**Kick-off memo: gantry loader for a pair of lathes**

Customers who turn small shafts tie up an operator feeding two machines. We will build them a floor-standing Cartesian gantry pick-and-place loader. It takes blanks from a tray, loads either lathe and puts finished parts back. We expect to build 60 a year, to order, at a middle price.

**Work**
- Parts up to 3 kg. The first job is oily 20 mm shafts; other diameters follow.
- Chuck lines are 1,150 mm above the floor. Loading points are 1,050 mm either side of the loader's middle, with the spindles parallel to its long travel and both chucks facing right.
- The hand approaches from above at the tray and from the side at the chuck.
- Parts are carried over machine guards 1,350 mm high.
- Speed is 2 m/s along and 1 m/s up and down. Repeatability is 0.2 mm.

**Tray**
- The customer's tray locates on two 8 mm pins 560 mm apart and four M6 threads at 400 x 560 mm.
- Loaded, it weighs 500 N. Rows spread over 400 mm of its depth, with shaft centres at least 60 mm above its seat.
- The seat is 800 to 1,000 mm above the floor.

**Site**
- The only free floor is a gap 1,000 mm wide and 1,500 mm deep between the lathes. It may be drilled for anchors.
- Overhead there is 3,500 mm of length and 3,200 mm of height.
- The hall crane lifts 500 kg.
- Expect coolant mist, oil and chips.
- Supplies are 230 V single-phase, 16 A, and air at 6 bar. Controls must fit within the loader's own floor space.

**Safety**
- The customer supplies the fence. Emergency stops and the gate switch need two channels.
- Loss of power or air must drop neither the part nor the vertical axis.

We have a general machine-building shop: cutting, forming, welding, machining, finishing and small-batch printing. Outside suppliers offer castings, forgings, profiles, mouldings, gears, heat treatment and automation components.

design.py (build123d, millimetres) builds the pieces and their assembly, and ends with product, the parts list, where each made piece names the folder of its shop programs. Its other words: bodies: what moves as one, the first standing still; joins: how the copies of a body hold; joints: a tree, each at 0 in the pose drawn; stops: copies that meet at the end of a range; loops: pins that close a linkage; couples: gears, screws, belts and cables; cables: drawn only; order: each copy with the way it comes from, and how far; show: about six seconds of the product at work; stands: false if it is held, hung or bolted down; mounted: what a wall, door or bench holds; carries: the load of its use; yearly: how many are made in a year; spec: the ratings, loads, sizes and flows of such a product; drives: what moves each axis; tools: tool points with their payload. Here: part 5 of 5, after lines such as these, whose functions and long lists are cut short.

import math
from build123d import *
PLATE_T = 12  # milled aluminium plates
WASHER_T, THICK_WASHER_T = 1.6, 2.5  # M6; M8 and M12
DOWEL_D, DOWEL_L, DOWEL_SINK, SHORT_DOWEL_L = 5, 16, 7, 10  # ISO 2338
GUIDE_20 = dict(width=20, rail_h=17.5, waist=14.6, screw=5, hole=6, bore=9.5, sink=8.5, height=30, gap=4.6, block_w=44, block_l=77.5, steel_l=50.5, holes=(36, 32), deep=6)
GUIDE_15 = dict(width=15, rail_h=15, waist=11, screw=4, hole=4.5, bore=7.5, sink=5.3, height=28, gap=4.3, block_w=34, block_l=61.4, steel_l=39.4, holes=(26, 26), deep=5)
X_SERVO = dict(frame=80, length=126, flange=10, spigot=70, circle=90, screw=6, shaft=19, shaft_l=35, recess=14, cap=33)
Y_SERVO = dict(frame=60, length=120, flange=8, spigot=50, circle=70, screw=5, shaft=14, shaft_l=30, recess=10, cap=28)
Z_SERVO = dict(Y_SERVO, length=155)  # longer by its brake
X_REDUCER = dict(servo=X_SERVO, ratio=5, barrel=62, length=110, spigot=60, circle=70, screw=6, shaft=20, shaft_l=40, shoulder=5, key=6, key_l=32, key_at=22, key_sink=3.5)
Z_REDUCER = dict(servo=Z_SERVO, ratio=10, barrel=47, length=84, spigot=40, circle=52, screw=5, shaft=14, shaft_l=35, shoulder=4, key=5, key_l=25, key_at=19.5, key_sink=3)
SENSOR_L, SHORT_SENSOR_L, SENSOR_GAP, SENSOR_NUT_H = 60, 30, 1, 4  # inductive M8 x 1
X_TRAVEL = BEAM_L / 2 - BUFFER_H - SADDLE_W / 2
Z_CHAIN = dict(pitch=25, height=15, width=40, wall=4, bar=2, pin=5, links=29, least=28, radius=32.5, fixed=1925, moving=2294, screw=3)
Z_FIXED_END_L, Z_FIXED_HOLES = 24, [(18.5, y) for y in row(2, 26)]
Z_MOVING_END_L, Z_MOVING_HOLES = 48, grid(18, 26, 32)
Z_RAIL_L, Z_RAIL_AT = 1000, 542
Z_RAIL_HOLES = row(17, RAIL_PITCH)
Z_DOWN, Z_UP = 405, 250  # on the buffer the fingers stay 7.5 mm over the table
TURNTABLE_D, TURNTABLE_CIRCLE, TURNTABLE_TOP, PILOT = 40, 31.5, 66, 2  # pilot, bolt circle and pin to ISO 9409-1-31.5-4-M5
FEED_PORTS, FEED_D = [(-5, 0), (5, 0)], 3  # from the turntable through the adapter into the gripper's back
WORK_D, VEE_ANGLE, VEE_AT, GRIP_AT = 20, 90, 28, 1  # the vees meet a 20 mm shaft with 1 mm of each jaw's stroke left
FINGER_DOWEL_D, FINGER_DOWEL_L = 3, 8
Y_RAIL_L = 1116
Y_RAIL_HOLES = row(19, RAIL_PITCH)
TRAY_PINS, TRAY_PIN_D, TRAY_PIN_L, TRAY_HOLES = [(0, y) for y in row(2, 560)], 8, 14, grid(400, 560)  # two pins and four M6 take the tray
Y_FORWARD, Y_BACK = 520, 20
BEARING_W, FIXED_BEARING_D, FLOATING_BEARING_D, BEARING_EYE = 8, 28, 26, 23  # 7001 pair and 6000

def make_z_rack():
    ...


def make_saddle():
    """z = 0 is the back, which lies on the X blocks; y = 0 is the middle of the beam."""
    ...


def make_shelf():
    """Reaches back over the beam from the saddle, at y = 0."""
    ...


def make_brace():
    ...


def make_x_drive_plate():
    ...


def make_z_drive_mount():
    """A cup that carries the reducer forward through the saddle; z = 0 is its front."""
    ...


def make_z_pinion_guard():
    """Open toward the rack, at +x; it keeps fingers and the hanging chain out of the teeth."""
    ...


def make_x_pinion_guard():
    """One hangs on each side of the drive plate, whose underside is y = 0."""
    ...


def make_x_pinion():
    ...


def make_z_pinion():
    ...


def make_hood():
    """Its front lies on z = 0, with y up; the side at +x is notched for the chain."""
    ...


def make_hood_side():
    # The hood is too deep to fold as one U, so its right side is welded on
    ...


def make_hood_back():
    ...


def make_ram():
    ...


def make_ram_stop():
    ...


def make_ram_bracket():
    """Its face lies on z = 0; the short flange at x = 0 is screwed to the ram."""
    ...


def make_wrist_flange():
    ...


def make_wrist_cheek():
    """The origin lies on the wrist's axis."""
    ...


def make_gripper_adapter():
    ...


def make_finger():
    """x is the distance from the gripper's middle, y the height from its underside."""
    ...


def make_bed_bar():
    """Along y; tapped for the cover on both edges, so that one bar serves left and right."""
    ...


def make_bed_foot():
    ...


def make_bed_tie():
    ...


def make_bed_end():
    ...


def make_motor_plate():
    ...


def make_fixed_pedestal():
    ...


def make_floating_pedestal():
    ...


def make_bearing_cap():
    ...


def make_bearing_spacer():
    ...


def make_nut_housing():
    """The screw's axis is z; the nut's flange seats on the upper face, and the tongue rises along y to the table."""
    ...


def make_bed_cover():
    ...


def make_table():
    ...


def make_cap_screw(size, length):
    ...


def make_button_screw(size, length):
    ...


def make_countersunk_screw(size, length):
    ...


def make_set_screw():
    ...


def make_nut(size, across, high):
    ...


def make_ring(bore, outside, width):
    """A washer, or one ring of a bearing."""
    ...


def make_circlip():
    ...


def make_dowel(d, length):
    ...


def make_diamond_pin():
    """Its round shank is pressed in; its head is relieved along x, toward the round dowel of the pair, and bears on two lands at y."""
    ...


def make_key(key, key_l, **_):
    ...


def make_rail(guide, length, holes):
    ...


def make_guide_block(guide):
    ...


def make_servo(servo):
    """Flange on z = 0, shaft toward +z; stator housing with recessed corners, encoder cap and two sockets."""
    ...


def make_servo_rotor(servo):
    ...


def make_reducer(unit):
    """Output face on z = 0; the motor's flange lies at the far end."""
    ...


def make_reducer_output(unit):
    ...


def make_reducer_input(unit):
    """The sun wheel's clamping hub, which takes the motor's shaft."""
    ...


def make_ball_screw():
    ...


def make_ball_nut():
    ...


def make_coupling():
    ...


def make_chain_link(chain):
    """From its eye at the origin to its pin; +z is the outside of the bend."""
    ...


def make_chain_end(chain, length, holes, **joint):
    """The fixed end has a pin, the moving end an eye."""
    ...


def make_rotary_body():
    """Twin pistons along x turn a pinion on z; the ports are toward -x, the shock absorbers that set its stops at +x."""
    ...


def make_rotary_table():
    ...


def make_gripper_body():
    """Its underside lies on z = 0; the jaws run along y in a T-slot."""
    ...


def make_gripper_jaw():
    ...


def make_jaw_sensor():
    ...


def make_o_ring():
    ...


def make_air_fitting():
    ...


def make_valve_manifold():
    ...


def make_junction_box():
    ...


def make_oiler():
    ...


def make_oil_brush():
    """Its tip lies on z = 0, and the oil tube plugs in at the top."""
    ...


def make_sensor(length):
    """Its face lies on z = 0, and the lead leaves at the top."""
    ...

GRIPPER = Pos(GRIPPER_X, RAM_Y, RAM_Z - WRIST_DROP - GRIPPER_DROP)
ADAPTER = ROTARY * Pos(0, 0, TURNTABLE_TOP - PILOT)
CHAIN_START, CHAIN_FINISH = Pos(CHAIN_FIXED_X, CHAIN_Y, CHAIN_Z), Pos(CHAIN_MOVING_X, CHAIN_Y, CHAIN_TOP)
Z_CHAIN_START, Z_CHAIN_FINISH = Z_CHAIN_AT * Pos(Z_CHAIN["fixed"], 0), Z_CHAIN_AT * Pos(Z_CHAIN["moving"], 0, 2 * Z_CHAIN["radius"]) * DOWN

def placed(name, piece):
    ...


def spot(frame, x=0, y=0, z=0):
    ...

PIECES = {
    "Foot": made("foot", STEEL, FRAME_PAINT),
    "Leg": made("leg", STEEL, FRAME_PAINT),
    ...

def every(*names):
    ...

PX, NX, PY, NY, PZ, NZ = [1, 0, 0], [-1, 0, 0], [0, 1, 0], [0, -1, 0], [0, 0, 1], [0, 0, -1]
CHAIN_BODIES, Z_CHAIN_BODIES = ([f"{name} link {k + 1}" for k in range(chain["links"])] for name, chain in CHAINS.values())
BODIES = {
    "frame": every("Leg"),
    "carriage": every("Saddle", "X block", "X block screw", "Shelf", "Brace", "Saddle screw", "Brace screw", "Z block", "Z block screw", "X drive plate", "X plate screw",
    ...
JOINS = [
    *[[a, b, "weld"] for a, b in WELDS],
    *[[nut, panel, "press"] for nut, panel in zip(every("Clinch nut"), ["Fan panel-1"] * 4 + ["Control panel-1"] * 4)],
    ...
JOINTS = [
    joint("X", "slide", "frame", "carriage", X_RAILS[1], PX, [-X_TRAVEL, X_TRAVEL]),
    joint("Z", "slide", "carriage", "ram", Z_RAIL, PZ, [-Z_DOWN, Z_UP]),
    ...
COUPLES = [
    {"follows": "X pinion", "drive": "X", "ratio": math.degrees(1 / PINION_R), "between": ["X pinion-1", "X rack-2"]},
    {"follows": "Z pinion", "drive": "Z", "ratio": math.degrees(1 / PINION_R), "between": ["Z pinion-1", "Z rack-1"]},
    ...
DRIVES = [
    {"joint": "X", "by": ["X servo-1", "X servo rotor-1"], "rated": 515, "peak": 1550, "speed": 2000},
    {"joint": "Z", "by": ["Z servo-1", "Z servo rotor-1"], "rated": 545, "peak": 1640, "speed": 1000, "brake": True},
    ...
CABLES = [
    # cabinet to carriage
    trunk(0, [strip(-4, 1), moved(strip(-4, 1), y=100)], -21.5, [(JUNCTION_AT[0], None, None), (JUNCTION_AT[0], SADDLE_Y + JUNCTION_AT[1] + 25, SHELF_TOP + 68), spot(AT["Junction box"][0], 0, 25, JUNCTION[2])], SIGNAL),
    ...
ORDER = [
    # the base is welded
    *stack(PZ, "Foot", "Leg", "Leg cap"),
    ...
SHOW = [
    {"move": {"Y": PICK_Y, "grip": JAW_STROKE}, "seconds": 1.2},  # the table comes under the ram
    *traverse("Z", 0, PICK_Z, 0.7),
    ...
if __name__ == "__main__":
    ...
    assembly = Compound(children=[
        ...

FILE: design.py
        *placed("Z chain fixed end", make_chain_end(Z_CHAIN, Z_FIXED_END_L, Z_FIXED_HOLES, pin=0)),  # Z chain fixed end
        *placed("Z chain link", make_chain_link(Z_CHAIN)),  # Z chain link
        *placed("Z chain moving end", make_chain_end(Z_CHAIN, Z_MOVING_END_L, Z_MOVING_HOLES, eye=0)),  # Z chain moving end
        *placed("Z fixed end screw", make_cap_screw(3, 8)),  # Z fixed end screw
        *placed("Z moving end screw", make_cap_screw(3, 5)),  # Z moving end screw
        *placed("X block", make_guide_block(GUIDE_20)),  # X block
        *placed("X block screw", make_cap_screw(5, 16)),  # X block screw
        *placed("Saddle", make_saddle()),  # Saddle
        *placed("Datum pin", make_dowel(DOWEL_D, DOWEL_L)),  # Datum pin
        *placed("Pivot dowel", make_dowel(DOWEL_D, SHORT_DOWEL_L)),  # Pivot dowel
        *placed("Shelf", make_shelf()),  # Shelf
        *placed("Brace", make_brace()),  # Brace
        *placed("Saddle screw", make_cap_screw(6, 25)),  # Saddle screw
        *placed("Brace screw", make_cap_screw(6, 20)),  # Brace screw
        *placed("Z block", make_guide_block(GUIDE_20)),  # Z block
        *placed("Z block screw", make_cap_screw(5, 16)),  # Z block screw
        *placed("X drive plate", make_x_drive_plate()),  # X drive plate
        *placed("X plate washer", make_ring(6.4, 12, WASHER_T)),  # X plate washer
        *placed("X plate screw", make_cap_screw(6, 25)),  # X plate screw
        *placed("X pinion guard", make_x_pinion_guard()),  # X pinion guard
        *placed("X guard screw", make_cap_screw(3, 6)),  # X guard screw
        *placed("X reducer screw", make_cap_screw(6, 20)),  # X reducer screw
        *placed("X reducer", make_reducer(X_REDUCER)),  # X reducer
        *placed("X reducer output", make_reducer_output(X_REDUCER)),  # X reducer output
        *placed("X reducer input", make_reducer_input(X_REDUCER)),  # X reducer input
        *placed("X key", make_key(**X_REDUCER)),  # X key
        *placed("X servo", make_servo(X_SERVO)),  # X servo
        *placed("X servo rotor", make_servo_rotor(X_SERVO)),  # X servo rotor
        *placed("X servo screw", make_cap_screw(6, 20)),  # X servo screw
        *placed("X pinion", make_x_pinion()),  # X pinion
        *placed("X set screw", make_set_screw()),  # X set screw
        *placed("Z drive mount", make_z_drive_mount()),  # Z drive mount
        *placed("Z mount washer", make_ring(6.4, 12, WASHER_T)),  # Z mount washer
        *placed("Z mount screw", make_cap_screw(6, 35)),  # Z mount screw
        *placed("Z pinion guard", make_z_pinion_guard()),  # Z pinion guard
        *placed("Z guard screw", make_cap_screw(4, 12)),  # Z guard screw
        *placed("Z reducer screw", make_cap_screw(5, 16)),  # Z reducer screw
        *placed("Z reducer", make_reducer(Z_REDUCER)),  # Z reducer
        *placed("Z reducer output", make_reducer_output(Z_REDUCER)),  # Z reducer output
        *placed("Z reducer input", make_reducer_input(Z_REDUCER)),  # Z reducer input
        *placed("Z key", make_key(**Z_REDUCER)),  # Z key
        *placed("Z servo", make_servo(Z_SERVO)),  # Z servo
        *placed("Z servo rotor", make_servo_rotor(Z_SERVO)),  # Z servo rotor
        *placed("Z servo screw", make_cap_screw(5, 16)),  # Z servo screw
        *placed("Z pinion", make_z_pinion()),  # Z pinion
        *placed("Z set screw", make_set_screw()),  # Z set screw
        *placed("Sensor", make_sensor(SENSOR_L)),  # Sensor
        *placed("Sensor nut", make_nut(8, 13, SENSOR_NUT_H)),  # Sensor nut
        *placed("Junction box", make_junction_box()),  # Junction box
        *placed("Valve manifold", make_valve_manifold()),  # Valve manifold
        *placed("Oiler", make_oiler()),  # Oiler
        *placed("Oil brush", make_oil_brush()),  # Oil brush
        *placed("Brush nut", make_nut(8, 13, SENSOR_NUT_H)),  # Brush nut
        *placed("Unit screw", make_cap_screw(4, 12)),  # Unit screw
        *placed("Hood", make_hood()),  # Hood
        *placed("Hood side", make_hood_side()),  # Hood side
        *placed("Hood back", make_hood_back()),  # Hood back
        *placed("Hood screw", make_button_screw(4, 10)),  # Hood screw
        *placed("Ram", make_ram()),  # Ram
        *placed("Z rail", make_rail(GUIDE_20, Z_RAIL_L, Z_RAIL_HOLES)),  # Z rail
        *placed("Z rail screw", make_cap_screw(5, 20)),  # Z rail screw
        *placed("Z rack", make_z_rack()),  # Z rack
        *placed("Z rack screw", make_cap_screw(4, 20)),  # Z rack screw
        *placed("Ram stop", make_ram_stop()),  # Ram stop
        *placed("Stop screw", make_cap_screw(5, 55)),  # Stop screw
        *placed("Ram bracket", make_ram_bracket()),  # Ram bracket
        *placed("Bracket screw", make_cap_screw(5, 10)),  # Bracket screw
        *placed("Wrist flange", make_wrist_flange()),  # Wrist flange
        *placed("Dowel", make_dowel(DOWEL_D, DOWEL_L)),  # Dowel
        *placed("Flange screw", make_cap_screw(6, 20)),  # Flange screw
        *placed("Wrist cheek", make_wrist_cheek()),  # Wrist cheek
        *placed("Cheek screw", make_cap_screw(5, 25)),  # Cheek screw
        *placed("Wrist dowel", make_dowel(DOWEL_D, SHORT_DOWEL_L)),  # Wrist dowel
        *placed("Diamond pin", make_diamond_pin()),  # Diamond pin
        *placed("Rotary actuator", make_rotary_body()),  # Rotary actuator
        *placed("Rotary table", make_rotary_table()),  # Rotary table
        *placed("Rotary screw", make_cap_screw(5, 16)),  # Rotary screw
        *placed("Gripper adapter", make_gripper_adapter()),  # Gripper adapter
        *placed("Adapter dowel", make_dowel(DOWEL_D, SHORT_DOWEL_L)),  # Adapter dowel
        *placed("O-ring", make_o_ring()),  # O-ring
        *placed("Adapter screw", make_cap_screw(5, 12)),  # Adapter screw
        *placed("Gripper", make_gripper_body()),  # Gripper
        *placed("Gripper screw", make_cap_screw(5, 40)),  # Gripper screw
        *placed("Gripper jaw", make_gripper_jaw()),  # Gripper jaw
        *placed("Jaw sensor", make_jaw_sensor()),  # Jaw sensor
        *placed("Finger", make_finger()),  # Finger
        *placed("Finger dowel", make_dowel(FINGER_DOWEL_D, FINGER_DOWEL_L)),  # Finger dowel
        *placed("Finger screw", make_cap_screw(4, 12)),  # Finger screw
        *placed("Air fitting", make_air_fitting()),  # Air fitting
        *placed("Bed bar", make_bed_bar()),  # Bed bar
        *placed("Bed foot", make_bed_foot()),  # Bed foot
        *placed("Bed tie", make_bed_tie()),  # Bed tie
        *placed("Bed screw", make_countersunk_screw(6, 20)),  # Bed screw
        *placed("Bed washer", make_ring(6.4, 12, WASHER_T)),  # Bed washer
        *placed("Bed bolt", make_cap_screw(6, 20)),  # Bed bolt
        *placed("Bed end", make_bed_end()),  # Bed end
        *placed("Motor plate", make_motor_plate()),  # Motor plate
        *placed("Bed end screw", make_countersunk_screw(6, 20)),  # Bed end screw
        *placed("Motor plate screw", make_cap_screw(6, 20)),  # Motor plate screw
        *placed("Motor plate dowel", make_dowel(DOWEL_D, SHORT_DOWEL_L)),  # Motor plate dowel
        *placed("Y rail", make_rail(GUIDE_15, Y_RAIL_L, Y_RAIL_HOLES)),  # Y rail
        *placed("Y rail screw", make_cap_screw(4, 20)),  # Y rail screw
        *placed("Fixed pedestal", make_fixed_pedestal()),  # Fixed pedestal
        *placed("Floating pedestal", make_floating_pedestal()),  # Floating pedestal
        *placed("Pedestal screw", make_cap_screw(6, 40)),  # Pedestal screw
        *placed("Fixed bearing outer", make_ring(17.2, FIXED_BEARING_D, BEARING_W)),  # Fixed bearing outer
        *placed("Fixed bearing inner", make_ring(12, 17.1, BEARING_W)),  # Fixed bearing inner
        *placed("Floating bearing outer", make_ring(15.7, FLOATING_BEARING_D, BEARING_W)),  # Floating bearing outer
        *placed("Floating bearing inner", make_ring(10, 15.1, BEARING_W)),  # Floating bearing inner
        *placed("Circlip", make_circlip()),  # Circlip
        *placed("Bearing cap", make_bearing_cap()),  # Bearing cap
        *placed("Bearing cap screw", make_cap_screw(4, 12)),  # Bearing cap screw
        *placed("Bearing spacer", make_bearing_spacer()),  # Bearing spacer
        *placed("Lock nut", make_nut(12, 19, 8)),  # Lock nut
        *placed("Ball screw", make_ball_screw()),  # Ball screw
        *placed("Coupling", make_coupling()),  # Coupling
        *placed("Y servo", make_servo(Y_SERVO)),  # Y servo
        *placed("Y servo rotor", make_servo_rotor(Y_SERVO)),  # Y servo rotor
        *placed("Y servo screw", make_cap_screw(5, 20)),  # Y servo screw
        *placed("Ball nut", make_ball_nut()),  # Ball nut
        *placed("Ball nut screw", make_cap_screw(5, 20)),  # Ball nut screw
        *placed("Nut housing", make_nut_housing()),  # Nut housing
        *placed("Bed cover", make_bed_cover()),  # Bed cover
        *placed("Cover screw", make_countersunk_screw(3, 10)),  # Cover screw
        *placed("Short sensor", make_sensor(SHORT_SENSOR_L)),  # Short sensor
        *placed("Y block", make_guide_block(GUIDE_15)),  # Y block
        *placed("Y block screw", make_cap_screw(4, 12)),  # Y block screw
        *placed("Table", make_table()),  # Table
        *placed("Tray pin", make_dowel(TRAY_PIN_D, TRAY_PIN_L)),  # Tray pin
        *placed("Tongue screw", make_cap_screw(5, 16)),  # Tongue screw
    ])

product = {
    "name": "Cartesian gantry pick-and-place robot",
    "yearly": 60,
    "pieces": PIECES,
    "bodies": BODIES,
    "joins": JOINS,
    "joints": JOINTS,
    "couples": COUPLES,
    "loops": [{"between": [CHAIN_BODIES[-1], "carriage"], "at": spot(CHAIN_FINISH), "axis": PY},
              {"between": [Z_CHAIN_BODIES[-1], "ram"], "at": spot(Z_CHAIN_FINISH), "axis": NX}],
    "stops": [
        {"joint": "X", "at": -X_TRAVEL, "between": ["Saddle-1", "Buffer-1"]},
        {"joint": "X", "at": X_TRAVEL, "between": ["Saddle-1", "Buffer-3"]},
        {"joint": "Y", "at": -Y_FORWARD, "between": ["Nut housing-1", "Y buffer-1"]},
        {"joint": "Y", "at": Y_BACK, "between": ["Nut housing-1", "Y buffer-2"]},
        {"joint": "Z", "at": Z_UP, "between": ["Ram stop-1", "Buffer-5"]},
        {"joint": "Z", "at": -Z_DOWN, "between": ["Ram stop-2", "Buffer-6"]},
    ],
    "drives": DRIVES,
    "tools": [{"on": "Gripper-1", "at": spot(GRIPPER, z=-VEE_AT), "payload_kg": 3}],
    # 230 V AC, 11 A: gland > main switch > C16 breaker > two contactors in series > terminal row (2.5 mm2) > C10 for the X drive, a C6 each for Z and Y (1.5 mm2).
    # Earth: the mains lead has two 2.5 mm2 earth cores, for the drives' leakage. Each has its own clamp in the earth row, as has each wire to control panel, base,
    #   backplate, terminal row (drives and supply), portal and beam; a strap leads from portal to trough. Toothed washers bond the other panels; each servo has an earth core.
    # 24 V DC, 6.5 A: supply, on a C6 ahead of the contactors > eight 1 A fuses > terminal row > PLC; safety relay with contactors and dump valve; pendant; fan; cell socket;
    #   sensors and oiler; valve coils; Z brake.
    # X servo: 750 W drive, 17 A peak, 4 x 1.5 mm2. Z and Y servos: 400 W drives, 10 A peak, 4 x 0.75 mm2. Each encoder has its own cable to its drive.
    # Z brake: 24 V 0.3 A through the safety relay and the Z drive's brake output, on two more cores of the Z motor cable; it closes when the contactors drop.
    # Carriage, 15 signals on a 19-core trunk to the terminal row and PLC: six X and Z sensors and the oiler on M8 sockets; four valve coils (5 cores) on one M12,
    #   and the head's four position signals (6 cores) on the other. Y sensors: straight to the PLC's terminals.
    # Each limit signal is looped on from its PLC terminal, in the control cable, to its drive's own limit input, which stops the axis at peak force.
    # Stop button, the pendant's stop and, by the cell socket, the gate switch of the user's fence: two NC channels each > safety relay. At once it cuts the valve coils' 24 V
    #   and the dump valve, and calls the drives' quick stop; 0.3 s later it drops both contactors and the brake. It is reset at the pendant.
    # With the pendant's key at teach, its enabling switch stands in for the gate switch, and the axes run at 250 mm/s at most.
    # Oil: oiler > two 4 mm tubes > a brush on each rack.
    # Air, 6 bar: lockable shut-off > filter regulator > dump valve > 8 mm tube > manifold > four 4 mm tubes > wrist; two go on through its shaft and the adapter to the gripper.
    # Without power or air the valves centre and their pilot checks shut: the wrist stops where it is and the gripper keeps its part, until they are bled by hand.
    "cables": CABLES,
    "order": ORDER,
    "show": SHOW,
    "stands": False,
    "mounted": every("Foot"),  # anchored to the floor
    "carries": [{"on": ["Table-1"], "newtons": 500}],
    "spec": {
        "grams": 340000,
        "volts": 230,
        "watts": 2500,
        # the gripper's two air ways through the adapter; all other air runs in tubes and bought units
        "flows": [{"of": "air", "bar": 6, "in": spot(ADAPTER, x, y, PILOT - 2), "out": spot(ADAPTER, x, y, PLATE_T + 2), "bore": 2} for x, y in FEED_PORTS],
    },
}
